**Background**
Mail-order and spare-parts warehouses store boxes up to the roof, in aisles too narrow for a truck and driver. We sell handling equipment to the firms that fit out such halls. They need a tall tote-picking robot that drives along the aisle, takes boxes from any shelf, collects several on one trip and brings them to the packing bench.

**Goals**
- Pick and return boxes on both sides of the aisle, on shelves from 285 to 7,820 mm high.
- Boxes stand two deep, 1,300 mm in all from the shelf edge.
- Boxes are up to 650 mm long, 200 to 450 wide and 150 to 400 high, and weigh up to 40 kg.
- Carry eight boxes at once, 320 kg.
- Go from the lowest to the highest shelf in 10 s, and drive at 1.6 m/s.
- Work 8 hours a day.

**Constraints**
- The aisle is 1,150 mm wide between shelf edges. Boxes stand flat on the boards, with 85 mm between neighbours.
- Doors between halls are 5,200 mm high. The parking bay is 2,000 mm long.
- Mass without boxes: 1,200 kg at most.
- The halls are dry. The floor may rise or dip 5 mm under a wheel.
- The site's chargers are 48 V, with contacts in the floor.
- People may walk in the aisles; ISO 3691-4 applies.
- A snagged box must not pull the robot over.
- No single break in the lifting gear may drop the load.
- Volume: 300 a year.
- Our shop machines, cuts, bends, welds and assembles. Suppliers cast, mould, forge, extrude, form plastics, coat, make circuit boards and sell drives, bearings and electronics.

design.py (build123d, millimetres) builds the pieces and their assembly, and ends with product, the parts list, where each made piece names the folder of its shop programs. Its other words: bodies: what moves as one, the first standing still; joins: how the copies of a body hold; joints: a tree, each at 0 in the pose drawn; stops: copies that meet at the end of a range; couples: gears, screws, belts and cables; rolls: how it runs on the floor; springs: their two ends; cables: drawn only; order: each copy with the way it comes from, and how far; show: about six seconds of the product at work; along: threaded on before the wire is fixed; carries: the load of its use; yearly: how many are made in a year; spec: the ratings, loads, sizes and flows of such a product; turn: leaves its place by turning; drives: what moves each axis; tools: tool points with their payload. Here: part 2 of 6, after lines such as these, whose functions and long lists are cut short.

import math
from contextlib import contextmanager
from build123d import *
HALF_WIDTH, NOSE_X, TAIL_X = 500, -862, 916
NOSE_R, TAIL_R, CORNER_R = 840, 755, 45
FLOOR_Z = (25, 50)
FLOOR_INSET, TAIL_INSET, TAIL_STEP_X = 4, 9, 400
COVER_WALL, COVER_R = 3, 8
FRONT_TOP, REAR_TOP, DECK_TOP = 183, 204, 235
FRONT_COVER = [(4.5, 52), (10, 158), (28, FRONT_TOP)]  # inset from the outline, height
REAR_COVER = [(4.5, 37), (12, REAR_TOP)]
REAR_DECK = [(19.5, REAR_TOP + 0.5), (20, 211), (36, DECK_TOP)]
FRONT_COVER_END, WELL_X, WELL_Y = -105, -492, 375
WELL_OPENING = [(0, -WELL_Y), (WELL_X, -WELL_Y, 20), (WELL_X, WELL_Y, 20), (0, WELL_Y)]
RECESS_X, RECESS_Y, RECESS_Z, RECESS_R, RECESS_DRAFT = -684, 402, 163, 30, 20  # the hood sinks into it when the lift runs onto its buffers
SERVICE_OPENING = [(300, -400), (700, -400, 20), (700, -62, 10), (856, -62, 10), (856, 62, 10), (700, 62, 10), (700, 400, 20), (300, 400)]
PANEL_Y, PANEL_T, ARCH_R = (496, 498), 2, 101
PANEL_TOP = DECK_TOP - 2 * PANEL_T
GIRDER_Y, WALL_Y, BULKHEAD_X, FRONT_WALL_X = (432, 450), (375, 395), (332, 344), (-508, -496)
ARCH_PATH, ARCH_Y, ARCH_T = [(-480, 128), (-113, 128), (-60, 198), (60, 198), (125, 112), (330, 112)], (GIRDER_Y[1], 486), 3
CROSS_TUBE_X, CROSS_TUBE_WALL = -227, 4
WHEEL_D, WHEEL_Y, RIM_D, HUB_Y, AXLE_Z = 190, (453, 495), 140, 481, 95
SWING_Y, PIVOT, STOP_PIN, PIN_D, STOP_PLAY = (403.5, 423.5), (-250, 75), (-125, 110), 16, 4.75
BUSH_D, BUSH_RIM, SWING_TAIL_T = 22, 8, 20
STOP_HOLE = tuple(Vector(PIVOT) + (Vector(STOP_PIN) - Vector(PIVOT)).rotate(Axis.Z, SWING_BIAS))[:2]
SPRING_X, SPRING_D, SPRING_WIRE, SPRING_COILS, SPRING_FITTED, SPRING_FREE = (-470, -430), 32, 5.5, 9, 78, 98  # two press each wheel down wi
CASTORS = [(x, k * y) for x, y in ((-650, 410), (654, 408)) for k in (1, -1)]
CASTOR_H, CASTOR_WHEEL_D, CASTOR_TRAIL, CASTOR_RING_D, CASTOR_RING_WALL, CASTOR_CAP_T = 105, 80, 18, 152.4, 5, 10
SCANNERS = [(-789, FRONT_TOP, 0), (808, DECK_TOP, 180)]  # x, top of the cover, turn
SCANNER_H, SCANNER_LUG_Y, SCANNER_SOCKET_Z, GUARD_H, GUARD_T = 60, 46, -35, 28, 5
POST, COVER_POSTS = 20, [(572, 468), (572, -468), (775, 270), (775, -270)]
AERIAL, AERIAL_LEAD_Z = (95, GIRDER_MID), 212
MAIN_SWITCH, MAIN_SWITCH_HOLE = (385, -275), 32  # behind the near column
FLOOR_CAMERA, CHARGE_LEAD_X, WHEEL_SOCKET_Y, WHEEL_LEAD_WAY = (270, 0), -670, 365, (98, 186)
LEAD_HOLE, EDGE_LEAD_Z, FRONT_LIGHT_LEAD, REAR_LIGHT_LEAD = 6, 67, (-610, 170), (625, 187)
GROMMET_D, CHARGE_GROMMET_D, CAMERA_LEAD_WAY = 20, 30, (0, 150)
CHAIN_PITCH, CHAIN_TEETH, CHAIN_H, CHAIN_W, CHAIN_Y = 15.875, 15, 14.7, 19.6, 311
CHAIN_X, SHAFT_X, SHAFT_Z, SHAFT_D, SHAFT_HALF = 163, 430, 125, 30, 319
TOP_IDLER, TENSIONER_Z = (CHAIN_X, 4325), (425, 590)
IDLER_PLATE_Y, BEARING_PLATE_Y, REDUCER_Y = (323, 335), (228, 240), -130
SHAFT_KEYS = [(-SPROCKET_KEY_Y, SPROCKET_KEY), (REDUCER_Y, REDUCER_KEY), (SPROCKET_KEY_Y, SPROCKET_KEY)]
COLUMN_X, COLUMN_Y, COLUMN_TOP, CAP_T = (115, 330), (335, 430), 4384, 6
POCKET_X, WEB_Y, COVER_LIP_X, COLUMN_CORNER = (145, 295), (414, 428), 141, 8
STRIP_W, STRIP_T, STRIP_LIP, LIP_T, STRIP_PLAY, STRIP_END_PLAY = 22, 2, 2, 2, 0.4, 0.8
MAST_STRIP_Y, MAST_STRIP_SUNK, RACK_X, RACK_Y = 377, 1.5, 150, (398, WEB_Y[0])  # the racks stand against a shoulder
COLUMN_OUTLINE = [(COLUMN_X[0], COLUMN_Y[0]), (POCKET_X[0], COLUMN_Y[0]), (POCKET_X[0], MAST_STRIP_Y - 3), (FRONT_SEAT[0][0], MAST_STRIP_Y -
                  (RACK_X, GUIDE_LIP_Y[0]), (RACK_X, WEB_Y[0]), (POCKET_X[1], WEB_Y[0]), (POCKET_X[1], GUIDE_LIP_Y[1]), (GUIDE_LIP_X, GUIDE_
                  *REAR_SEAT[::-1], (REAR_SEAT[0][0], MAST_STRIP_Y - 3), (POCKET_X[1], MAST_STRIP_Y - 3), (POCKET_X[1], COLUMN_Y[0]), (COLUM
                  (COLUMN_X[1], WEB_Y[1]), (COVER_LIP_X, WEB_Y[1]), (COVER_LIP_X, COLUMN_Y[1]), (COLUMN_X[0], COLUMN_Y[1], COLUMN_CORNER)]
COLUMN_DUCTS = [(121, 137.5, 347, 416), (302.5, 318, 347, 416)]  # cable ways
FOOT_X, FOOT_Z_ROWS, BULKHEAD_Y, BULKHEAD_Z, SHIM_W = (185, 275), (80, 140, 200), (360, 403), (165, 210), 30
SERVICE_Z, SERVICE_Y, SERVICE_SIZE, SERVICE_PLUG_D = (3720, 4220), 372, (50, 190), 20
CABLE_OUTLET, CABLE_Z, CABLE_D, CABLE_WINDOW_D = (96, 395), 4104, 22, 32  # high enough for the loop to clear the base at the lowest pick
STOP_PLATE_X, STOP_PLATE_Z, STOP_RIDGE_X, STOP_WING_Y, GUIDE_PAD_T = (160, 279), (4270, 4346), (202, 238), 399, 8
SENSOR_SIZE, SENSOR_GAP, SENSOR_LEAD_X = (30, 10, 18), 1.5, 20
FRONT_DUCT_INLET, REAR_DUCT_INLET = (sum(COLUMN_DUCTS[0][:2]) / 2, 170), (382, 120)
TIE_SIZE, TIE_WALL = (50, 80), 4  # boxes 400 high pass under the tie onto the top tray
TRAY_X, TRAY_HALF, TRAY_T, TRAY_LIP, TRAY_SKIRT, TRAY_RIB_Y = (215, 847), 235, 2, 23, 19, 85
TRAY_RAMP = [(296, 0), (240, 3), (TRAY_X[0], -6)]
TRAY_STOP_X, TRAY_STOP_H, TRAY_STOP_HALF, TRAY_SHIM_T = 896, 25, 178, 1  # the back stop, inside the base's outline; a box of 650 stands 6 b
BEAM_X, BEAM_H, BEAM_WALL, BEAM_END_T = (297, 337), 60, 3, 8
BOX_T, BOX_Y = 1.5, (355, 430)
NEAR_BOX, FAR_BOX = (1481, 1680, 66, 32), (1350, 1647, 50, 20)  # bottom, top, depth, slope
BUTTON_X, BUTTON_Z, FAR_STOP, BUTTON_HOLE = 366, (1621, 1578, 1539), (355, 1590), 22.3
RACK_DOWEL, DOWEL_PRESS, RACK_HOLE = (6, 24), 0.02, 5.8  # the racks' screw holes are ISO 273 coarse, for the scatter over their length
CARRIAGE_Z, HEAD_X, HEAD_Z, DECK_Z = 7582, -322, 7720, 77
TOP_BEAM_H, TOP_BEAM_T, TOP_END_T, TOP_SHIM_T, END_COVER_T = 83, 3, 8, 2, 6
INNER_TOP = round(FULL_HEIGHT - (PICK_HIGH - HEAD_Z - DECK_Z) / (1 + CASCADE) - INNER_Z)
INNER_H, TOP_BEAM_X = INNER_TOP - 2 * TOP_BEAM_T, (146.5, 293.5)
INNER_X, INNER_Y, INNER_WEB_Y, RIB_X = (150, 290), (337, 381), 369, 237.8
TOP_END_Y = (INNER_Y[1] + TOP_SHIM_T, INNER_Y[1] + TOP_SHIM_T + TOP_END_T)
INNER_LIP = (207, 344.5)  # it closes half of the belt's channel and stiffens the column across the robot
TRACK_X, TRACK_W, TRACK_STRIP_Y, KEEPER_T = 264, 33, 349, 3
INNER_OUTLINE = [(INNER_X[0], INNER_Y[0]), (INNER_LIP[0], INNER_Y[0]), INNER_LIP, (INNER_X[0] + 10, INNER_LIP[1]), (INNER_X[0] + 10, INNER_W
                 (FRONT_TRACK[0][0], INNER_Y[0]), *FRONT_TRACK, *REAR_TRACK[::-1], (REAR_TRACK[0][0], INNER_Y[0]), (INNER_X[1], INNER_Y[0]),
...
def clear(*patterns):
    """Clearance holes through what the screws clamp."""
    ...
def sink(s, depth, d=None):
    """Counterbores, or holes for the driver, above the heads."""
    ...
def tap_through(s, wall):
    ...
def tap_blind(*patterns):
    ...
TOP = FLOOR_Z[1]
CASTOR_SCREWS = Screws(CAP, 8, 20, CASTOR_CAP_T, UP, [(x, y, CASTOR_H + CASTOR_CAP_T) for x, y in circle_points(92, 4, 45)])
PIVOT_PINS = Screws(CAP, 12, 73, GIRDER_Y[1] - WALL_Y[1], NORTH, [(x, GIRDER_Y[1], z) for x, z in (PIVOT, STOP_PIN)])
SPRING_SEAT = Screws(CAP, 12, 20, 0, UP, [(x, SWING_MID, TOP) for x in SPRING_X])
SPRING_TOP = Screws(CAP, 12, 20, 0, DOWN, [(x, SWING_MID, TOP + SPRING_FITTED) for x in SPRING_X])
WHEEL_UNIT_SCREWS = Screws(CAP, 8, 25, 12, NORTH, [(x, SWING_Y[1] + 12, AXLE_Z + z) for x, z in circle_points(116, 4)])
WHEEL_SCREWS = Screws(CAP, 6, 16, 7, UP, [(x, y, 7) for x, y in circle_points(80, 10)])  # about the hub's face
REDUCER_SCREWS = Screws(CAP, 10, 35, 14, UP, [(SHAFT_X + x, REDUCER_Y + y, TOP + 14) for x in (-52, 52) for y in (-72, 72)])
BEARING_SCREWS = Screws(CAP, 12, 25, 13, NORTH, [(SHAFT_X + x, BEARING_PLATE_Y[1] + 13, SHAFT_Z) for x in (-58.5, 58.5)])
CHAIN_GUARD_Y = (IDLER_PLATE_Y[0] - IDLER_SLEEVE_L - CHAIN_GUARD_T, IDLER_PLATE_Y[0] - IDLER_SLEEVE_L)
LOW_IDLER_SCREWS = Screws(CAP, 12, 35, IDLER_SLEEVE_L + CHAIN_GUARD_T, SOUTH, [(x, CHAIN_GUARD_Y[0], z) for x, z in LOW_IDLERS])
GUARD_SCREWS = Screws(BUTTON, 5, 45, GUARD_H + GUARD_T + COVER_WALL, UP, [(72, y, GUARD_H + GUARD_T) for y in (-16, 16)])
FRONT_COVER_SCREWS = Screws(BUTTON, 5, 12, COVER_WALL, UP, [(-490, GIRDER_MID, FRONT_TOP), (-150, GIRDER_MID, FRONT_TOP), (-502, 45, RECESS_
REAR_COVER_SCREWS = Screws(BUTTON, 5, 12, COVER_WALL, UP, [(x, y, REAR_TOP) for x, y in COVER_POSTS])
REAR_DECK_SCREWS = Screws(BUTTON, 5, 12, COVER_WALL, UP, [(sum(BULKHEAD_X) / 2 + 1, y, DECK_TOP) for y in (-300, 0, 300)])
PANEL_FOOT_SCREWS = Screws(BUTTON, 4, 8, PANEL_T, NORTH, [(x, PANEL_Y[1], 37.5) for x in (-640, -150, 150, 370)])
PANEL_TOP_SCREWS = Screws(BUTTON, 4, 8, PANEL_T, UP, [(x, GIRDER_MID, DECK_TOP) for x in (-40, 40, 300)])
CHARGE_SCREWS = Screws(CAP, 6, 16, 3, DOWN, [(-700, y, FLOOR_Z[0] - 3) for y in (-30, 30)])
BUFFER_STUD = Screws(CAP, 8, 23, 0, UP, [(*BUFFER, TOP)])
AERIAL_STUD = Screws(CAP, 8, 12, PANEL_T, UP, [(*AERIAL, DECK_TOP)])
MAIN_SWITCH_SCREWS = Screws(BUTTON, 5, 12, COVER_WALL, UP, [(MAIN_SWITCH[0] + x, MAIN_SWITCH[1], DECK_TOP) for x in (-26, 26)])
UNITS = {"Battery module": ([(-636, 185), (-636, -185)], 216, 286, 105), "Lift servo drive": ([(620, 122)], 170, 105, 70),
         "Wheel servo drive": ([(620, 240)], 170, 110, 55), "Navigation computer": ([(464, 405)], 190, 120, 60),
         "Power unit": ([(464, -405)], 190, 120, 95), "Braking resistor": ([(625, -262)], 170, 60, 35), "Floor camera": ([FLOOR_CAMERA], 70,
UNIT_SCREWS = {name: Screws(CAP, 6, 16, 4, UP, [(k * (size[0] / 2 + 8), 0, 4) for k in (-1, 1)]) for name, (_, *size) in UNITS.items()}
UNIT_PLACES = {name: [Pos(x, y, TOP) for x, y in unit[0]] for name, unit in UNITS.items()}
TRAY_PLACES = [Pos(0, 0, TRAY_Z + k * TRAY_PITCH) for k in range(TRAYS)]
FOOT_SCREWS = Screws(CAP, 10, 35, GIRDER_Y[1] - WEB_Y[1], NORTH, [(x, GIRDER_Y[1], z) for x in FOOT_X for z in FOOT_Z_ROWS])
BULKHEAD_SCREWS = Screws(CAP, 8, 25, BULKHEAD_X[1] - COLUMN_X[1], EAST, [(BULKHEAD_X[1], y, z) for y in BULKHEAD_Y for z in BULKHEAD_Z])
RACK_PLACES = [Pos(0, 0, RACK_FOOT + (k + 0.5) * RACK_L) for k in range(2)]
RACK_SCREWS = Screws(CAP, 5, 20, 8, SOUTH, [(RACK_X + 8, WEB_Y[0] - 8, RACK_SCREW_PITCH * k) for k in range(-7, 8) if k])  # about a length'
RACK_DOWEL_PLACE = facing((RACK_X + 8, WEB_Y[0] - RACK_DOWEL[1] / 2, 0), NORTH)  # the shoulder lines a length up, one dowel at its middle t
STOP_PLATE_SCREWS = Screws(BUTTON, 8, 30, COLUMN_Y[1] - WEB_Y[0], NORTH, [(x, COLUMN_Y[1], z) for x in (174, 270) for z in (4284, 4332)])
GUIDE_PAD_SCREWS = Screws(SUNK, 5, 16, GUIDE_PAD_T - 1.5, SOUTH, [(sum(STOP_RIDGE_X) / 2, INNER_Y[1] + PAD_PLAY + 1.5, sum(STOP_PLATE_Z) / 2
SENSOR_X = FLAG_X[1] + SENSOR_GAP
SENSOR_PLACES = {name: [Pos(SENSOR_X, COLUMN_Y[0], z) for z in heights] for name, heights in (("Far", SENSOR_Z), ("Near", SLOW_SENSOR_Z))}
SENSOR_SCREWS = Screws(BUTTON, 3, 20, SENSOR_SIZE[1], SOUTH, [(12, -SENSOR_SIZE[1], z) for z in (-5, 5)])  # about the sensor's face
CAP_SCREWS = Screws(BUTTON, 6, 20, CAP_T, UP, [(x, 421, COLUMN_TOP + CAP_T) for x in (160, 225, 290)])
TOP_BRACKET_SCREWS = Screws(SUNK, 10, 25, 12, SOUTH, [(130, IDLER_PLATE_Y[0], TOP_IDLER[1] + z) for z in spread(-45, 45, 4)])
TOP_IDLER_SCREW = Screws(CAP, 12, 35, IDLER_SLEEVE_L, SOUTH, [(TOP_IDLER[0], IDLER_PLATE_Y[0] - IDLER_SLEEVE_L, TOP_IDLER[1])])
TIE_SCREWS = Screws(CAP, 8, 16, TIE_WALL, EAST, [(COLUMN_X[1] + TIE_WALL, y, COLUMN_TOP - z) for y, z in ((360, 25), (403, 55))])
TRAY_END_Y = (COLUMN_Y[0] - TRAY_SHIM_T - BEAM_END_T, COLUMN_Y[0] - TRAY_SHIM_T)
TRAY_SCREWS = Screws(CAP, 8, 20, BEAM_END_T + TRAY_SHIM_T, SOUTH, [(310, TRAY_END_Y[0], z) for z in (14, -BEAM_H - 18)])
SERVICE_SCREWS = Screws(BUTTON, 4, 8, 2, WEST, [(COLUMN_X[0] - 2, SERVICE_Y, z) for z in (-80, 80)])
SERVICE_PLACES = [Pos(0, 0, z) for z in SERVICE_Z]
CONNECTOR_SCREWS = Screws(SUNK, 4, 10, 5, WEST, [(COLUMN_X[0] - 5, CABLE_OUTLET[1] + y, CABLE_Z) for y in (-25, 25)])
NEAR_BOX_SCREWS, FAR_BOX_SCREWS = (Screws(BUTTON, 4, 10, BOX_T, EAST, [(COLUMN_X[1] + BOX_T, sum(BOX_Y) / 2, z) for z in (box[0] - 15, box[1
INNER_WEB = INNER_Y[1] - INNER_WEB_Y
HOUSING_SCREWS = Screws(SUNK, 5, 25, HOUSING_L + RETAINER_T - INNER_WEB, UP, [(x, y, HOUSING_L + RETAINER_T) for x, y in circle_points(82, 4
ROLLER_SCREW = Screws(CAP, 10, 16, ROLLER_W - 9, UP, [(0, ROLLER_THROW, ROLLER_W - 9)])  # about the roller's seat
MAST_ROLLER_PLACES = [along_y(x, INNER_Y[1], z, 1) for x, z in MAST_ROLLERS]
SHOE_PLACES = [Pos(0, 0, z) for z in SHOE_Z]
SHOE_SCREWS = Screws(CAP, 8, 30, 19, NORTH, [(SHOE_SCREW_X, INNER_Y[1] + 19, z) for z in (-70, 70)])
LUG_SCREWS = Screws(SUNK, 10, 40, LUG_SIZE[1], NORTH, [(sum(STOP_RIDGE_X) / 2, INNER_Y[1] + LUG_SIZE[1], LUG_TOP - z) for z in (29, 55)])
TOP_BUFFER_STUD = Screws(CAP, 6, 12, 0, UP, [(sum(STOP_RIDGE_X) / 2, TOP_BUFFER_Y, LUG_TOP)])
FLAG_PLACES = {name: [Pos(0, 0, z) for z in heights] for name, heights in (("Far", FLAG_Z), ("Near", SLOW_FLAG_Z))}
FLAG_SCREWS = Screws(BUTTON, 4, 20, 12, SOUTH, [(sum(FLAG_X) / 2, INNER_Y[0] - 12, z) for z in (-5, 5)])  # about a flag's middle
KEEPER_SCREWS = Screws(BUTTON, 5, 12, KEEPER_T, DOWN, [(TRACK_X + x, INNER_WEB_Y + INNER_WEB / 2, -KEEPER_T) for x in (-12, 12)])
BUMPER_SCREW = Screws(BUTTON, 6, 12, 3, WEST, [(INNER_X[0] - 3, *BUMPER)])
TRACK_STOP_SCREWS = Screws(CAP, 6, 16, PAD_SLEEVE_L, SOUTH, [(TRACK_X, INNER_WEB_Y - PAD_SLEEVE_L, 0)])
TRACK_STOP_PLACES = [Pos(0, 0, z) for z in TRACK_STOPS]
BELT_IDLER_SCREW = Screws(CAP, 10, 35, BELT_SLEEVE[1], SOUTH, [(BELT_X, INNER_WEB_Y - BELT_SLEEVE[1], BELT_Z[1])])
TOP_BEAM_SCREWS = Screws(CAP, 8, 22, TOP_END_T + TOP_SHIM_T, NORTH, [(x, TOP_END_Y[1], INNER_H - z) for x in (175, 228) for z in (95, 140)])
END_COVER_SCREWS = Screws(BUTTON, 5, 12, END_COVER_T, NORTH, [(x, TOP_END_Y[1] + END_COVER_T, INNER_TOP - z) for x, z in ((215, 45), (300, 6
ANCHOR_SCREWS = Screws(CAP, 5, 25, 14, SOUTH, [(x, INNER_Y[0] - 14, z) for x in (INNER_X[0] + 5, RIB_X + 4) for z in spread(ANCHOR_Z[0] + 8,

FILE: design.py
TURN_MOTOR_SCREWS = Screws(CAP, 5, 16, 8, UP, [(x, TURN_MOTOR_Y + y, HEAD_T + 8) for x in (-38, 38) for y in (-20, 20)])
TURN_END_SCREW = Screws(SUNK, 5, 16, TURN_FLANGE_T + 0.2, DOWN, [(0, 0, TURN_HUB_Z[0] - TURN_FLANGE_T)])  # about the motor's axis
TURN_LUG_SCREW = Screws(SUNK, 10, 25, HEAD_T, UP, [(0, -TURN_STOP_R, HEAD_T)])
CROSS_RAIL_SCREWS = Screws(CAP, 4, 16, 9.7, UP, [(x, 0, 9.7) for x in spread(-300, 300, 6)])  # about the rail's seat
CROSS_RAIL_PLACES = [Pos(0, y, HEAD_T) for y in CROSS_RAILS]
CROSS_BLOCK_SCREWS = Screws(CAP, 4, 16, 12, UP, [(x, y, CROSS_BLOCK_H + 12) for x in (-13, 13) for y in (-13, 13)])  # about the rail's seat
GRIP_STOPS = Screws(CAP, 8, 8, 0, UP, [(x, CROSS_RAILS[0] + 15, HEAD_T) for x in (CROSS_BLOCK_X + CROSS_BLOCK_L / 2 + 6.5, CROSS_BLOCK_X - CROSS_BLOCK_L / 2 - 6.5 - GRIP)])
REACH_MOTOR_SCREWS = Screws(CAP, 5, 14, 6, UP, [(x, HEX_AXIS[0] + y, HEAD_T + 6) for x in (-40, 40) for y in (-24, 24)])
ENCODER_SCREWS = Screws(CAP, 4, 12, 4, UP, [(sum(ENCODER_X) / 2, HEX_AXIS[0] + y, HEAD_T + 4) for y in (-35, 35)])
GRIP_MOTOR_SCREWS = Screws(CAP, 4, 14, 6, UP, [(x, SCREW_AXIS[0] + y, HEAD_T + 6) for x in (-31, 31) for y in (-17, 17)])
SUPPORT_SCREWS = Screws(CAP, 6, 35, 27.5, UP, [(338, SCREW_AXIS[0] + y, HEAD_T + 27.5) for y in (-23, 23)])
HEX_GRUB = Screws(GRUB, 5, 6, 0, UP, [(38, HEX_AXIS[0], HEX_AXIS[1] + HEX_AF / 2 + 6)])
GRIP_GRUBS = Screws(GRUB, 4, 6, 0, UP, [(x, SCREW_AXIS[0], SCREW_AXIS[1] + 11) for x in (-29, 29)])
HEAD_DRIVE_SCREWS = Screws(CAP, 4, 12, 4, UP, [(x, 357, HEAD_T + 4) for x in (-222, -58)])
CAMERA_SCREWS = Screws(CAP, 4, 12, 4, UP, [(x, -338, HEAD_T + 4) for x in (-53, 53)])
HOOD_POST_SCREWS = Screws(BUTTON, 4, 20, HEAD_T, UP, [(x, y, HEAD_T) for x, y in HOOD_POSTS])
BRIDGE_PLACES = [Pos(0, y, 0) for y in DECK_BLOCK_Y]
BRIDGE_POINTS = [(i * BRIDGE_POSTS[0], k * BRIDGE_POSTS[1]) for i in (-1, 1) for k in (-1, 1)]
BRIDGE_STUDS = Screws(CAP, 5, 8, 0, UP, [(x, y, HEAD_T) for x, y in BRIDGE_POINTS])  # about a bridge
BRIDGE_SCREWS = Screws(BUTTON, 5, 16, BRIDGE_Z[1] - BRIDGE_Z[0], UP, [(x, y, BRIDGE_Z[1]) for x, y in BRIDGE_POINTS])
DECK_RAIL_PLACES = [Location(Plane((k * DECK_RAIL_X, 0, DECK_Z - DECK_T), x_dir=NORTH, z_dir=DOWN)) for k in (1, -1)]
DECK_RAIL_SCREWS = Screws(CAP, 3, 10, 5.5, UP, [(y, 0, 5.5) for y in range(DECK_RAIL_Y[0] + RAIL_PITCH // 2, DECK_RAIL_Y[1], RAIL_PITCH)])  # about the rail's seat
SLIDE_SCREWS = Screws(CAP, 4, 12, 4, UP, [(x, y, HEAD_T + 4) for x in (SLIDE_X[0] - 7, SLIDE_X[1] + 7) for y in (-150, -80)])
SLIDER_Y = SLIDE_Y[1] - 12 - SLIDER_L / 2
SLIDER_SCREWS = Screws(SUNK, 5, 12, DECK_T, UP, [(sum(SLIDE_X) / 2, SLIDER_Y + y, DECK_Z) for y in (-12, 12)])
RUNNER_STUDS = Screws(CAP, 4, 8, 0, UP, [(x, y, HEAD_T) for x, y in RUNNER_POSTS])
RUNNER_SCREWS = Screws(SUNK, 4, 10, RUNNER_T, UP, [(x, y, RUNNER_TOP) for x, y in RUNNER_POSTS])
BOARD_STUDS = Screws(CAP, 3, 6, 0, UP, [(BOARD_AT[0] + x, BOARD_AT[1] + y, HEAD_T) for x, y in BOARD_HOLES])
BOARD_SCREWS = Screws(BUTTON, 3, 6, BOARD[2], UP, [(x, y, BOARD[2]) for x, y in BOARD_HOLES])  # about the board
SIDE_COVER_SCREWS = Screws(BUTTON, 4, 10, SKIN_T, EAST, [(HEAD_HALF, y, HEAD_T / 2) for y in (-235, 20)])
HOOD_SCREWS = Screws(BUTTON, 4, 10, SKIN_T, NORTH, [(x, HEAD_BACK, HEAD_T / 2) for x in (-110, 110)])
NOSE_SCREWS = Screws(BUTTON, 4, 10, SKIN_T, SOUTH, [(x, HEAD_FRONT, HEAD_T / 2) for x in (-260, -110, 110, 260)])

# ---- Screw patterns of an arm; rail k lies on plate k and carries plate k + 1
ARM_RAIL_PLACES = [Location(Plane((STAGE_X[k][0], 0, z), x_dir=NORTH, z_dir=WEST)) for k, z in enumerate(ARM_RAIL_Z)]
ARM_RAIL_SCREWS = Screws(CAP, 3, 12, 5.5, UP, [(y, 0, 5.5) for y in (-260, -220, *spread(-300, 300, 6))])  # about the rail's seat
ARM_BLOCK_SCREWS = [Screws(BUTTON, 3, 4 + t, t, UP, [(x, y, 16 + t) for x in (-10, 10) for y in (-12.5, 12.5)]) for t in (b - a for a, b in STAGE_X[1:])]
ARM_BLOCK_PLACES = [[rail * Pos(y, 0, 0) for y in ARM_BLOCKS] for rail in ARM_RAIL_PLACES]
ARM_DOWELS = [[facing((STAGE_X[k + 1][0], y, z + way * (16 + ARM_DOWEL[0] / 2)), EAST) for y, way in zip(ARM_BLOCKS, (1, -1))] for k, z in enumerate(ARM_RAIL_Z)]
STAGE_STOPS = [Screws(CAP, 5, 20, 0, EAST, [(STAGE_X[k][1], y, z - 12) for y in (ARM_BLOCKS[1] + ARM_BLOCK_L / 2 + 2.5, ARM_BLOCKS[0] - ARM_BLOCK_L / 2 - 2.5 - STAGE_TRAVEL)]) for k, z in enumerate(ARM_RAIL_Z)]
ARM_FOOT_SCREWS = Screws(CAP, 6, 20, 8, EAST, [(STAGE_X[0][1], y, z) for y in (-22, 22) for z in FOOT_ROWS])  # about a cross rail
FOOT_DOWEL_Z = sum(FOOT_ROWS) / 2
ARM_FOOT_PLACES = [Pos(0, y, 0) for y in CROSS_RAILS]
NUT_SCREWS = Screws(CAP, 4, 16, 8, EAST, [(STAGE_X[0][1], SCREW_AXIS[0] + y, SCREW_AXIS[1]) for y in (-17, 17)])
ARM_RACK_SCREWS = Screws(BUTTON, 4, 20, 8, EAST, [(STAGE_X[1][1], y, ARM_RACK_Z[1] - 6) for y in spread(-210, 285, 4)])
ARM_IDLER_SCREW = Screws(CAP, 8, 50, 42, WEST, [(STAGE_X[0][0] - 42, *ARM_IDLER)])
FORK_SCREWS = Screws(BUTTON, 3, 20, 6, WEST, [(STAGE_X[3][0], y, FINGER_Z - 16) for y in (-378, -365)])
MOTOR_GRUB = Screws(GRUB, 3, 5, 0, UP, [(FINGER_X, -362, FINGER_Z + 11)])
FINGER_GRUB = Screws(GRUB, 3, 6, 0, UP, [(FINGER_X, sum(FINGER_Y) / 2, FINGER_Z + 8.5)])
PUSHER_SCREWS = Screws(BUTTON, 4, 8, PUSHER_T, EAST, [(STAGE_X[3][1] + PUSHER_T, y, z) for y in (284, 304) for z in (PUSHER_Z[0] + 12, PUSHER_Z[1] - 12)])
PUSHER_BLOCK_SCREWS = Screws(SUNK, 4, 10, PUSHER_T, NORTH, [(sum(PUSHER_BLOCK_X) / 2, PUSHER_Y + PUSHER_T, sum(PUSHER_Z) / 2 + z) for z in (-20, 20)])
ARM_PULLEY_PLACES = {k: [Location(Plane((sum(STAGE_X[k]) / 2, y, ARM_BELT_Z[k - 1]), x_dir=EAST, z_dir=way)) for y in ARM_PULLEY_Y] for k, way in ((1, UP), (2, DOWN))}
ARM_PULLEY_SCREW = Screws(CAP, 4, 30, 14 + ARM_PULLEY_H[0], UP, [(0, ARM_PULLEY_THROW, 14)])  # about the pulley's middle; the plate's edge lies 14 from it
# Belt grips by the plate that holds each: the place of its seat on that plate
GRIP_PLACES = {k: facing((x, y, z), way) for k, x, way, y, z in ((0, STAGE_X[0][0], WEST, GRIP_Y[0], ARM_BELT_Z[0]), (2, STAGE_X[2][1], EAST, GRIP_Y[1], ARM_BELT_Z[0]),
                                                                 (1, STAGE_X[1][0], WEST, GRIP_Y[0], ARM_BELT_Z[1]), (3, STAGE_X[3][1], EAST, GRIP_Y[1], ARM_BELT_Z[1]))}
GRIP_JAW_Z = GRIP_SEAT_T + ARM_BELT_R[1] - ARM_BELT_R[0]
GRIP_SCREWS = [Screws(BUTTON, 3, t + 14, t + GRIP_JAW_Z, DOWN, [(x, y, -t) for x in (GRIP_GROOVES[0], GRIP_GROOVES[-1]) for y in (-9, 9)]) for t in (b - a for a, b in STAGE_X)]  # about the seat


# ---- Chassis: one steel weldment
def plan(inset, z):
    """The base's outline: straight sides, curved ends and round corners."""
    side, shoulders = HALF_WIDTH - CORNER_R, []
    with BuildSketch(Plane.XY.offset(z)) as sketch:
        with BuildLine():
            for tip, radius, k in ((NOSE_X, NOSE_R, -1), (TAIL_X, TAIL_R, 1)):
                angle = math.asin(side / (radius - CORNER_R))
                x = tip - k * radius + k * (radius - CORNER_R) * math.cos(angle)
                corner = lambda a, s: (x + k * (CORNER_R - inset) * math.cos(a), s * (side + (CORNER_R - inset) * math.sin(a)))
                ThreePointArc(corner(angle, 1), (tip - k * inset, 0), corner(angle, -1))
                for s in (1, -1):
                    ThreePointArc(corner(angle, s), corner(angle / 2 + math.pi / 4, s), corner(math.pi / 2, s))
                shoulders.append(x)
            for s in (1, -1):
                Line(*[(x, s * (HALF_WIDTH - inset)) for x in shoulders])
        make_face()
    return sketch.sketch


def make_floor_plate():  # its edge is the bright skirt of the base
    with BuildPart() as part:
        extrude(plan(FLOOR_INSET, FLOOR_Z[0]), amount=TOP - FLOOR_Z[0], dir=UP)
        block(TAIL_STEP_X, TAIL_X, -HALF_WIDTH, HALF_WIDTH, 0, TOP, CUT)
        extrude(plan(TAIL_INSET, FLOOR_Z[0]), amount=TOP - FLOOR_Z[0], dir=UP)
        for s in (1, -1):  # bays for the wheels and their motors
            prism("z", both_sides([(103, s * 510), (103, s * 397, 12), (48, s * 397, 5), (48, s * 275, 12)]), 0, TOP, CUT)
        bores("z", CASTORS, CASTOR_RING_D - 2 * CASTOR_RING_WALL, 0, TOP)
        bores("z", [FLOOR_CAMERA], 56, 0, TOP)
        bores("z", [(CHARGE_LEAD_X, 0)], CHARGE_GROMMET_D, 0, TOP)  # charging leads
        for screws in (SPRING_SEAT.pair(), REDUCER_SCREWS, BUFFER_STUD.pair(), CHARGE_SCREWS, *[UNIT_SCREWS[n].at(*UNIT_PLACES[n]) for n in UNITS]):
            tap_through(screws, TOP - FLOOR_Z[0])
        tap_blind(PANEL_FOOT_SCREWS.pair())
    return part.part


def make_girder():
    front, rear = FRONT_TOP - COVER_WALL, DECK_TOP - PANEL_T
    with BuildPart() as part:
        prism("y", [(FRONT_WALL_X[0], TOP), (-80, TOP), (-80, 178, 60), (80, 178, 60), (80, TOP), (BULKHEAD_X[0], TOP), (BULKHEAD_X[0], rear),
                    (-68, rear), (-100, 200), (-100, front), (FRONT_WALL_X[0], front)], *GIRDER_Y)
        bores("y", [PIVOT, STOP_PIN], PIN_D, *GIRDER_Y)
        for y, way in zip(GIRDER_Y, (-1, 1)):
            lead_in("y", [PIVOT, STOP_PIN], PIN_D, y, way)
        bores("y", [FRONT_DUCT_INLET, WHEEL_LEAD_WAY], GROMMET_D, *GIRDER_Y)
        bores("y", [(AERIAL[0], AERIAL_LEAD_Z)], 13, *GIRDER_Y)
        clear(FOOT_SCREWS)
        tap_through(AERIAL_STUD, rear - AERIAL_LEAD_Z)
        tap_blind(FRONT_COVER_SCREWS, PANEL_TOP_SCREWS)
    return part.part


def make_well_wall():
    with BuildPart() as part:
        prism("y", rectangle(FRONT_WALL_X[1], FRONT_COVER_END, TOP, RECESS_Z - 6), *WALL_Y)
        tap_through(PIVOT_PINS, WALL_Y[1] - WALL_Y[0])
    return part.part


def make_wheel_arch():  # it carries the leads past the wheel and shields them from tyre and racking
    with BuildPart() as part:
        folded("y", ARCH_PATH, ARCH_T, *ARCH_Y)
    return part.part


def make_front_bulkhead():
    with BuildPart() as part:
        prism("x", rectangle(-GIRDER_Y[0], GIRDER_Y[0], TOP, RECESS_Z - COVER_WALL), *FRONT_WALL_X)
        tap_blind(FRONT_COVER_SCREWS.pair())
    return part.part

def make_rear_bulkhead():
    with BuildPart() as part:
        prism("x", rectangle(-GIRDER_Y[1], GIRDER_Y[1], TOP, DECK_TOP - COVER_WALL), *BULKHEAD_X)
        for s in (1, -1):  # ways for the chains and the cables
            prism("x", rectangle(s * CHAIN_Y - 16, s * CHAIN_Y + 16, 72, 180, 6), *BULKHEAD_X, CUT)
            bores("x", [(s * REAR_DUCT_INLET[0], REAR_DUCT_INLET[1])], GROMMET_D, *BULKHEAD_X)
        bores("x", [CAMERA_LEAD_WAY], GROMMET_D, *BULKHEAD_X)
        clear(BULKHEAD_SCREWS.pair())
        tap_blind(REAR_DECK_SCREWS)
    return part.part


def make_cross_tube():  # the carriage's groove comes down over it
    with BuildPart() as part:
        box_tube("y", CROSS_TUBE_X - 50, CROSS_TUBE_X + 50, TOP, TOP + 40, CROSS_TUBE_WALL, -WALL_Y[0], WALL_Y[0])
        bores("z", [(CROSS_TUBE_X, 0)], 6.5, TOP + 40 - CROSS_TUBE_WALL, TOP + 40)  # vent
    return part.part


def make_idler_plate():
    with BuildPart() as part:
        prism("y", [(147, TOP), (270, TOP), (270, 228, 15), (215, 228, 15), (147, 150, 15)], *IDLER_PLATE_Y)
        tap_through(LOW_IDLER_SCREWS, IDLER_PLATE_Y[1] - IDLER_PLATE_Y[0])
    return part.part


def make_chain_guard():
    with BuildPart() as part:
        prism("y", [(140, 95, 15), (200, 95, 15), (285, 175, 15), (285, 238, 5), (140, 238, 5)], *CHAIN_GUARD_Y)
        clear(LOW_IDLER_SCREWS)
    return part.part


def make_bearing_plate():
    with BuildPart() as part:
        prism("y", [(SHAFT_X + u, *rest) for u, *rest in both_sides([(78, TOP), (78, 160, 10), (20, 160), (20, SHAFT_Z - 20, 15)])], *BEARING_PLATE_Y)
        tap_through(BEARING_SCREWS, BEARING_PLATE_Y[1] - BEARING_PLATE_Y[0])
    return part.part


def make_castor_ring():
    with BuildPart() as part:
        rods("z", [(0, 0)], CASTOR_RING_D, TOP, CASTOR_H)
        bores("z", [(0, 0)], CASTOR_RING_D - 2 * CASTOR_RING_WALL, TOP, CASTOR_H)
    return part.part


def make_castor_cap():
    with BuildPart() as part:
        rods("z", [(0, 0)], CASTOR_RING_D - CASTOR_RING_WALL, CASTOR_H, CASTOR_H + CASTOR_CAP_T)
        clear(CASTOR_SCREWS)
    return part.part


def post(top):
    with BuildPart() as part:
        block(-POST / 2, POST / 2, -POST / 2, POST / 2, TOP, top)
        tap_blind(Screws(CAP, 5, 10, 0, UP, [(0, 0, top)]))
    return part.part


def make_cover_post():
    return post(REAR_TOP - COVER_WALL)


def make_front_scanner_post():
    return post(FRONT_TOP - COVER_WALL - SCANNER_H)


def make_rear_scanner_post():
    return post(DECK_TOP - COVER_WALL - SCANNER_H)


# ---- Wheels and their suspension
def make_swing_arm():
    tail, end, top = TOP + SPRING_FITTED, SPRING_X[0] - 20, TOP + SPRING_FITTED + SWING_TAIL_T
    with BuildPart() as part:
        prism("y", [(end, tail), (SPRING_X[1] + 28, tail, 10), (PIVOT[0] - 40, 55, 30), (PIVOT[0] + 30, 55), (-92, 60, 15), (-58, 24, 15), (40, 24, 20),
                    (74, 70, 20), (74, 120, 20), (40, 167, 20), (-55, 167, 20), (-95, top, 20), (end, top, 5)], *SWING_Y)
        prism("y", rectangle(-41.5, 41.5, AXLE_Z - 41.5, AXLE_Z + 41.5, 5), *SWING_Y, CUT)
        bores("y", [PIVOT], BUSH_D, *SWING_Y)
        for y, way in zip(SWING_Y, (-1, 1)):
            lead_in("y", [PIVOT], BUSH_D, y, way)
        bores("y", [STOP_HOLE], PIN_D + 2 * STOP_PLAY, *SWING_Y)
        tap_through(WHEEL_UNIT_SCREWS, SWING_Y[1] - SWING_Y[0])
        tap_through(SPRING_TOP, SWING_TAIL_T)
    return part.part


def make_pivot_bush():  # its bore closes to 16 when it is pressed in
    bore, seat, rim = PIN_D / 2 + 0.02, BUSH_D / 2 + 0.02, BUSH_RIM
    with BuildPart() as part:
        turned([(bore, -8.5), (bore + 0.5, -9), (seat - 0.5, -9), (seat, -8.5), (seat, 0), (15, 0), (15, rim - 0.5), (14.5, rim), (bore + 0.5, rim), (bore, rim - 0.5)])
    return part.part


def make_wheel_spring():
    with BuildPart() as part:
        Cylinder(SPRING_D / 2, SPRING_FITTED, align=ON)
        Cylinder(SPRING_D / 2 - SPRING_WIRE, SPRING_FITTED, align=ON, mode=CUT)
    return part.part


def make_wheel_rim():  # about the hub's face
    inner, outer, r = WHEEL_Y[0] - HUB_Y, WHEEL_Y[1] - HUB_Y, RIM_D / 2 - 0.1
    with BuildPart() as part:
        turned([(19, 0.5), (19.5, 0), (54, 0), (54, inner + 1), (55, inner), (r - 1, inner), (r, inner + 1), (r, outer - 1), (r - 1, outer),
                (57, outer), (55, outer - 2), (55, 7), (19, 7)])
        clear(WHEEL_SCREWS)
    return part.part


def make_cross_shaft():  # with DIN 6885 keyways
    with BuildPart() as part:
        rods("y", [(0, 0)], SHAFT_D, -SHAFT_HALF, SHAFT_HALF)
        chamfer(part.edges().filter_by(GeomType.CIRCLE), 0.5)
        keyways(SHAFT_KEYS, SHAFT_D)
    return part.part


# ---- Covers of the base
def hull(profile, radius=0):
    """The solid inside (inset, height) points, with its creases rounded."""
    with BuildPart() as part:
        loft([plan(*point) for point in profile], ruled=True)
        if radius:
            fillet([e for e in part.edges().filter_by(Plane.XY) if e.center().Z > profile[0][1] + 1], radius)
    return part.part


def lining(profile, below):
    """The room inside a formed cover, run on below its rim."""
    inner = beside([*profile, (profile[-1][0] + 20, profile[-1][1])], -COVER_WALL)[:-1]
    (i0, z0), (i1, z1) = inner[:2]
    z = profile[0][1] - below
    return hull([(i0 + (i1 - i0) * (z - z0) / (z1 - z0), z), *inner[1:]], COVER_R - COVER_WALL)


def lead_holes(light):
    """For the leads of the light strips and of the safety edge."""
    for s in (1, -1):
        bores("y", [light], LEAD_HOLE, *sorted((s * GIRDER_Y[1], s * HALF_WIDTH)))
    bores("x", [(0, EDGE_LEAD_Z)], LEAD_HOLE, NOSE_X, TAIL_X)


def formed_cover(profile, x0, x1):
    add(hull(profile, COVER_R))
    add(lining(profile, 1), mode=CUT)
    block(x0, x1, -HALF_WIDTH, HALF_WIDTH, 0, DECK_TOP + 1, KEEP)


def recessed(solid, out):
    """The front cover's outer or inner shape with the hollow in its top; out is how far that lies under the outer face."""
    draft, floor = math.radians(RECESS_DRAFT), RECESS_Z - out
    grow = out * math.tan(math.pi / 4 - draft / 2)
    with BuildPart() as part:
        add(solid)
        with BuildSketch(Plane.XY.offset(floor)):
            with Locations((RECESS_X / 2, 0)):
                RectangleRounded(2 * grow - RECESS_X, 2 * (RECESS_Y + grow), RECESS_R + grow)
        extrude(amount=FRONT_TOP + 1 - floor, taper=-RECESS_DRAFT, mode=CUT)
        level = lambda z: next(f for f in part.faces().filter_by(Plane.XY) if abs(f.center().Z - z) < 0.01)
        fillet(level(floor).edges(), COVER_R - COVER_WALL + out)
        fillet(level(FRONT_TOP - out).inner_wires()[0].edges(), COVER_R - out)
    return part.part


def make_front_cover():
    with BuildPart() as part:
        add(recessed(hull(FRONT_COVER, COVER_R), 0))
        add(recessed(lining(FRONT_COVER, 1), COVER_WALL), mode=CUT)
        block(NOSE_X, FRONT_COVER_END, -HALF_WIDTH, HALF_WIDTH, 0, FRONT_TOP + 1, KEEP)
        lead_holes(FRONT_LIGHT_LEAD)
        prism("z", WELL_OPENING, RECESS_Z - 10, FRONT_TOP + 1, CUT)
        bores("z", [(SCANNERS[0][0], 0)], 64, FRONT_TOP - 10, FRONT_TOP + 1)
        clear(FRONT_COVER_SCREWS.pair(), Screws(BUTTON, 5, 12, COVER_WALL, UP, [(SCANNERS[0][0] + 72, y, FRONT_TOP) for y in (-16, 16)]))
    return part.part


def make_rear_cover():
    with BuildPart() as part:
        formed_cover(REAR_COVER, TAIL_STEP_X + 2, TAIL_X)
        lead_holes(REAR_LIGHT_LEAD)
        prism("z", SERVICE_OPENING, REAR_TOP - 10, REAR_TOP + 1, CUT)
        clear(REAR_COVER_SCREWS)
    return part.part


def make_rear_deck():
    with BuildPart() as part:
        formed_cover(REAR_DECK, BULKHEAD_X[0] + 0.5, TAIL_X)
        bores("z", [(SCANNERS[1][0], 0)], 64, DECK_TOP - 10, DECK_TOP + 1)
        bores("z", [MAIN_SWITCH], MAIN_SWITCH_HOLE, DECK_TOP - 10, DECK_TOP + 1)
        clear(REAR_DECK_SCREWS, MAIN_SWITCH_SCREWS, Screws(BUTTON, 5, 12, COVER_WALL, UP, [(SCANNERS[1][0] - 72, y, DECK_TOP) for y in (-16, 16)]))
    return part.part


def side_panel(outline, lip_from, lip_to):
    prism("y", outline, *PANEL_Y)
    bores("y", [(0, AXLE_Z)], 2 * ARCH_R, *PANEL_Y)
    block(-ARCH_R, ARCH_R, *PANEL_Y, 0, AXLE_Z, CUT)
    flange((lip_from, PANEL_Y[1], PANEL_TOP), (lip_to, PANEL_Y[1], PANEL_TOP), UP, PANEL_T, PANEL_Y[1] - GIRDER_Y[0])
    clear(PANEL_FOOT_SCREWS, PANEL_TOP_SCREWS)


def make_far_front_panel():
    low, high = Vector(-267, PANEL_Y[1], 58), Vector(-75, PANEL_Y[1], PANEL_TOP)
    slope = (high - low).normalized()
    with BuildPart() as part:
        side_panel([(-690, FLOOR_Z[0], 2), (-0.5, FLOOR_Z[0]), (-0.5, PANEL_TOP), (high.X, high.Z), (low.X, low.Z), (-690, low.Z, 2)], high.X + 1, -0.5)
        flange(high - slope * 62, high - slope * 2, Vector(-slope.Z, 0, slope.X), PANEL_T, 45)
    return part.part


def make_near_front_panel():
    with BuildPart() as part:
        add(mirror(make_far_front_panel(), Plane.XZ, mode=Mode.PRIVATE))
    return part.part


def rear_panel():
    side_panel([(0.5, FLOOR_Z[0]), (TAIL_STEP_X, FLOOR_Z[0], 2), (590, 209, 2), (337, 209), (329, PANEL_TOP), (0.5, PANEL_TOP)], 0.5, 329)


def make_far_rear_panel():
    with BuildPart() as part:
        rear_panel()
        clear(AERIAL_STUD)
    return part.part


def make_near_rear_panel():
    with BuildPart() as part:
        rear_panel()
        mirror(about=Plane.XZ, mode=Mode.REPLACE)
    return part.part


def make_scanner_guard():
    with BuildPart() as part:
        prism("z", both_flanks([(94, 30, 5), (30, 45, 30), (-45, 45, 42)]), GUARD_H, GUARD_H + GUARD_T)
        clear(GUARD_SCREWS)
    return part.part


def make_guard_block():
    with BuildPart() as part:
        block(57, 87, -30, 30, 0, GUARD_H)
        clear(GUARD_SCREWS)
    return part.part


# ---- Fixed mast
def column(box, box_screws, sensors):
    prism("z", COLUMN_OUTLINE, TOP, COLUMN_TOP)
    for duct in COLUMN_DUCTS:
        prism("z", rectangle(*duct), TOP, COLUMN_TOP, CUT)
    for screws in (FOOT_SCREWS, RACK_SCREWS.at(*RACK_PLACES)):
        tap_through(screws, WEB_Y[1] - WEB_Y[0])
    bores("y", [(p.X, p.Z) for p in ((rack * RACK_DOWEL_PLACE).position for rack in RACK_PLACES)], RACK_DOWEL[0] - DOWEL_PRESS, *WEB_Y)
    clear(STOP_PLATE_SCREWS)
    for screws in (BULKHEAD_SCREWS, TIE_SCREWS, TOP_BRACKET_SCREWS, TRAY_SCREWS.at(*TRAY_PLACES), box_screws):
        tap_through(screws, 12)
    tap_through(SERVICE_SCREWS.at(*SERVICE_PLACES), 6)
    tap_through(SENSOR_SCREWS.at(*sensors), 12)
    bores("y", [(SENSOR_X + SENSOR_LEAD_X, place.position.Z) for place in sensors], 6.5, COLUMN_Y[0], COLUMN_DUCTS[1][2])
    tap_blind(CAP_SCREWS)
    bores("x", [(SERVICE_Y, z) for z in SERVICE_Z], 25, COLUMN_X[0], COLUMN_DUCTS[0][0])
    bores("x", [REAR_DUCT_INLET, (REAR_DUCT_INLET[0], box[0] + 30)], GROMMET_D, COLUMN_DUCTS[1][1], COLUMN_X[1])


def make_far_column():
    with BuildPart() as part:
        column(FAR_BOX, FAR_BOX_SCREWS, SENSOR_PLACES["Far"])
        tap_blind(CONNECTOR_SCREWS)
        bores("x", [(CABLE_OUTLET[1], CABLE_Z)], CABLE_WINDOW_D, COLUMN_X[0], COLUMN_DUCTS[0][0])
        bores("y", [FRONT_DUCT_INLET], 16, COLUMN_DUCTS[0][3], COLUMN_Y[1])
    return part.part


def make_near_column():
    with BuildPart() as part:
        column(NEAR_BOX, NEAR_BOX_SCREWS, SENSOR_PLACES["Near"])
        mirror(about=Plane.XZ, mode=Mode.REPLACE)
    return part.part


def make_column_cover():
    with BuildPart() as part:
        block(COLUMN_X[1] - 188, COLUMN_X[1], WEB_Y[1], COLUMN_Y[1], TOP, COLUMN_TOP)
        clear(FOOT_SCREWS, STOP_PLATE_SCREWS)
    return part.part


def strip(y, z0, z1):
    with BuildPart() as part:
        block(-STRIP_T / 2, STRIP_T / 2, y, y + STRIP_W, z0, z1)
    return part.part


def make_mast_strip():  # it stands on the floor plate, and is free to grow under the column's cap
    return strip(MAST_STRIP_Y, TOP, COLUMN_TOP - STRIP_END_PLAY)


def make_column_shim():  # shims are cut in steps of 0.1 and chosen row by row to plumb the column; this is the middle one
    with BuildPart() as part:
        prism("y", rectangle(FOOT_X[0] - 14, FOOT_X[1] + 14, -SHIM_W / 2, SHIM_W / 2, 3), COLUMN_Y[1], GIRDER_Y[0])
        bores("y", [(x, 0) for x in FOOT_X], CLEARANCE[FOOT_SCREWS.d], COLUMN_Y[1], GIRDER_Y[0])
    return part.part


def make_bulkhead_shim():  # likewise, fore and aft
    with BuildPart() as part:
        prism("x", rectangle(BULKHEAD_Y[0] - 12, BULKHEAD_Y[1] + 12, -SHIM_W / 2, SHIM_W / 2, 3), COLUMN_X[1], BULKHEAD_X[0])
        bores("x", [(y, 0) for y in BULKHEAD_Y], CLEARANCE[BULKHEAD_SCREWS.d], COLUMN_X[1], BULKHEAD_X[0])
    return part.part


def make_stop_plate():  # the inner mast's buffer meets its ridge from below
    with BuildPart() as part:
        block(*STOP_PLATE_X, STOP_WING_Y, WEB_Y[0], *STOP_PLATE_Z)
        block(*STOP_RIDGE_X, INNER_Y[1] + PAD_PLAY + GUIDE_PAD_T, WEB_Y[0], *STOP_PLATE_Z)
        for screws in (STOP_PLATE_SCREWS, GUIDE_PAD_SCREWS):
            tap_through(screws, WEB_Y[0] - INNER_Y[1])
    return part.part


def make_guide_pad():
    face = INNER_Y[1] + PAD_PLAY
    with BuildPart() as part:
        block(*STOP_RIDGE_X, face, face + GUIDE_PAD_T, STOP_PLATE_Z[0] + 2, STOP_PLATE_Z[1] - 2)
        clear(GUIDE_PAD_SCREWS)
        with Locations(*[place * Pos(0, 0, 1.5) for place in GUIDE_PAD_SCREWS.places]):
            Cone(0, 7.1, 7.1, align=UNDER, mode=CUT)
    return part.part


def make_column_cap():  # it closes the cable ways and keeps the strips in
    with BuildPart() as part:
        prism("z", [(COLUMN_X[1], COLUMN_Y[1], 2), (COLUMN_X[1], COLUMN_Y[0], 2), (POCKET_X[1], COLUMN_Y[0]), (POCKET_X[1], INNER_Y[1] + 4, 3),
                    (POCKET_X[0], INNER_Y[1] + 4, 3), (POCKET_X[0], COLUMN_Y[0]), (COLUMN_X[0], COLUMN_Y[0], 2), (COLUMN_X[0], COLUMN_Y[1], 2)], COLUMN_TOP, COLUMN_TOP + CAP_T)
        clear(CAP_SCREWS)
    return part.part


def make_top_bracket():
    with BuildPart() as part:
        prism("y", [(x, TOP_IDLER[1] + z, r) for x, z, r in both_flanks([(COLUMN_X[0], 62, 3), (150, 62, 5), (186, 20, 10)])], *IDLER_PLATE_Y)
        clear(TOP_BRACKET_SCREWS)
        tap_through(TOP_IDLER_SCREW, IDLER_PLATE_Y[1] - IDLER_PLATE_Y[0])
    return part.part


def make_top_tie():
    with BuildPart() as part:
        box_tube("y", COLUMN_X[1], COLUMN_X[1] + TIE_SIZE[0], COLUMN_TOP - TIE_SIZE[1], COLUMN_TOP, TIE_WALL, -WEB_Y[1], WEB_Y[1])
        clear(TIE_SCREWS.pair())
        sink(TIE_SCREWS.pair(), TIE_SIZE[0], 15)
    return part.part


def make_service_plate():  # it closes an opening to the cable way
    with BuildPart() as part:
        prism("x", rectangle(SERVICE_Y - SERVICE_SIZE[0] / 2, SERVICE_Y + SERVICE_SIZE[0] / 2, -SERVICE_SIZE[1] / 2, SERVICE_SIZE[1] / 2, 8), COLUMN_X[0] - 2, COLUMN_X[0])
        bores("x", [(SERVICE_Y, 0)], SERVICE_PLUG_D, COLUMN_X[0] - 2, COLUMN_X[0])
        clear(SERVICE_SCREWS)
    return part.part


def box_path(box):
    bottom, top, depth, slope = box
    return [(COLUMN_X[1], top + 24), (COLUMN_X[1], top), (COLUMN_X[1] + depth, top - slope), (COLUMN_X[1] + depth, bottom + slope), (COLUMN_X[1], bottom), (COLUMN_X[1], bottom - 24)]


def box_wrap(box, screws):
    with BuildPart() as part:
        folded("y", box_path(box), BOX_T, BOX_Y[0] + BOX_T, BOX_Y[1] - BOX_T)
        clear(screws)
    return part.part


def box_side(box, y, buttons):
    with BuildPart() as part:
        prism("y", [(*p, 1) for p in beside(box_path(box), BOX_T)[1:-1]], y, y + BOX_T)
        if buttons:
            bores("y", buttons, BUTTON_HOLE, y, y + BOX_T)
    return part.part


def make_near_box_wrap():
    return box_wrap(NEAR_BOX, NEAR_BOX_SCREWS)


def make_near_box_face():
    return box_side(NEAR_BOX, BOX_Y[1] - BOX_T, [(BUTTON_X, z) for z in BUTTON_Z])


def make_near_box_back():
    return box_side(NEAR_BOX, BOX_Y[0], [])


def make_far_box_wrap():
    return box_wrap(FAR_BOX, FAR_BOX_SCREWS)


def make_far_box_face():
    return box_side(FAR_BOX, BOX_Y[1] - BOX_T, [FAR_STOP])


def make_far_box_back():
    return box_side(FAR_BOX, BOX_Y[0], [])


# ---- Tray: a weldment about the top of its floor
def make_tray_floor():
    half, stop = TRAY_HALF - TRAY_T, TRAY_STOP_X
    with BuildPart() as part:
        folded("y", [(stop, TRAY_STOP_H), (stop, 0), *TRAY_RAMP], TRAY_T, -half, half)
        prism("z", both_flanks([(TRAY_X[0] - 1, half), (TRAY_X[1], half), (stop - 6, TRAY_STOP_HALF), (stop + 2 * TRAY_T, TRAY_STOP_HALF)]), -BEAM_H, TRAY_STOP_H, KEEP)
    return part.part


def make_tray_side():
    end = TRAY_X[1] - TRAY_T
    with BuildPart() as part:
        prism("y", [(BEAM_X[1], -BEAM_H), (end, -TRAY_SKIRT), (end, TRAY_LIP, 4), (BEAM_X[1], TRAY_LIP, 10)], TRAY_HALF - TRAY_T, TRAY_HALF)
    return part.part


def make_tray_skirt():
    with BuildPart() as part:
        prism("x", rectangle(-TRAY_HALF, TRAY_HALF, -TRAY_SKIRT, -TRAY_T), TRAY_X[1] - TRAY_T, TRAY_X[1])
    return part.part


def make_tray_rib():
    with BuildPart() as part:
        prism("y", [(BEAM_X[1], -TRAY_T), (BEAM_X[1], -BEAM_H + 4), (TRAY_X[1] - 42, -18, 8), (TRAY_X[1] - 42, -TRAY_T)], -3, 3)
    return part.part


def make_tray_beam():
    half = TRAY_END_Y[0]
    with BuildPart() as part:
        box_tube("y", *BEAM_X, -TRAY_T - BEAM_H, -TRAY_T, BEAM_WALL, -half, half)
    return part.part


def make_tray_end():
    with BuildPart() as part:
        prism("y", rectangle(BEAM_X[0] - 2, BEAM_X[1] + 4, -BEAM_H - 31, 27, 8), *TRAY_END_Y)
        bores("y", [(sum(BEAM_X) / 2, -32)], 9, *TRAY_END_Y)
        clear(TRAY_SCREWS)
    return part.part


def make_tray_shim():
    with BuildPart() as part:
        prism("y", rectangle(BEAM_X[0], COLUMN_X[1] - 7, -BEAM_H - 29, 25, 5), TRAY_END_Y[1], COLUMN_Y[0])
        clear(TRAY_SCREWS)
    return part.part

# ---- Inner mast
def inner_column(flags):
    prism("z", INNER_OUTLINE, 0, INNER_H)
    bores("y", [(BELT_X, BELT_Z[0])], HOUSING_D, INNER_WEB_Y, INNER_Y[1])
    bores("y", [(BELT_X, BELT_Z[1])], 17, INNER_Y[0], INNER_LIP[1])  # for the head of the idler's screw
    for screws in (HOUSING_SCREWS.at(along_y(BELT_X, INNER_WEB_Y, BELT_Z[0], 1)), ROLLER_SCREW.at(*MAST_ROLLER_PLACES), SHOE_SCREWS.at(*SHOE_PLACES), LUG_SCREWS,
                   TRACK_STOP_SCREWS.at(*TRACK_STOP_PLACES), BELT_IDLER_SCREW, TOP_BEAM_SCREWS):
        tap_through(screws, INNER_WEB)
    tap_through(BUMPER_SCREW, 10)
    tap_blind(ANCHOR_SCREWS, FLAG_SCREWS.at(*flags), KEEPER_SCREWS)


def make_far_inner_column():
    with BuildPart() as part:
        inner_column(FLAG_PLACES["Far"])
    return part.part


def make_near_inner_column():
    with BuildPart() as part:
        inner_column(FLAG_PLACES["Near"])
        mirror(about=Plane.XZ, mode=Mode.REPLACE)
    return part.part


def make_track_strip():  # it stands on the keeper, and is free to grow under the top beam
    return strip(TRACK_STRIP_Y, 0, INNER_TOP - TOP_BEAM_T - STRIP_END_PLAY)


def make_strip_keeper():
    with BuildPart() as part:
        prism("z", rectangle(TRACK_X - 24, TRACK_X + 24, TRACK_STRIP_Y - 3, INNER_Y[1], 3), -KEEPER_T, 0)
        clear(KEEPER_SCREWS)
    return part.part


def make_buffer_lug():
    with BuildPart() as part:
        block(*STOP_RIDGE_X, INNER_Y[1], INNER_Y[1] + LUG_SIZE[1], LUG_TOP - LUG_SIZE[2], LUG_TOP)
        clear(LUG_SCREWS)
        tap_blind(TOP_BUFFER_STUD)
    return part.part


def make_sensor_flag():  # its slot sets where the sensors trip
    low, high = (place.position for place in FLAG_SCREWS.places)
    with BuildPart() as part:
        block(*FLAG_X, low.Y, INNER_Y[0], -FLAG_L / 2, FLAG_L / 2)
        with BuildSketch(plane("y", low.Y)):
            with Locations((low.X, 0)):
                SlotCenterToCenter(high.Z - low.Z + 2 * FLAG_ADJUST, CLEARANCE[FLAG_SCREWS.d], rotation=90)
        extrude(amount=FLAG_SCREWS.grip, dir=NORTH, mode=CUT)
    return part.part


def make_top_beam():  # a channel that lies over both columns
    (x0, x1), top = TOP_BEAM_X, INNER_TOP
    with BuildPart() as part:
        folded("y", [(x1, top - TOP_BEAM_H), (x1, top), (x0, top), (x0, top - TOP_BEAM_H)], TOP_BEAM_T, -TOP_END_Y[0], TOP_END_Y[0])
    return part.part


def make_top_beam_end():
    x0, x1, top = TOP_BEAM_X[0], TOP_BEAM_X[1] + 6, INNER_TOP
    with BuildPart() as part:
        prism("y", [(x0, top, 3), (x0, top - 160, 3), (x1 - 40, top - 160, 5), (x1, top - 105, 5), (x1 + 20, top - 85, 5), (x1 + 20, top - 5, 3), (x1, top)], *TOP_END_Y)
        clear(TOP_BEAM_SCREWS)
        tap_through(END_COVER_SCREWS, TOP_END_T)
    return part.part


def make_top_beam_shim():  # chosen in steps of 0.1 to a gauge across the webs, so that the welded beam doesn't set the track's width; this is the middle one
    with BuildPart() as part:
        prism("y", rectangle(INNER_X[0] + 10, RIB_X + 7, INNER_H - 153, INNER_H - 15, 3), INNER_Y[1], TOP_END_Y[0])
        clear(TOP_BEAM_SCREWS)
    return part.part
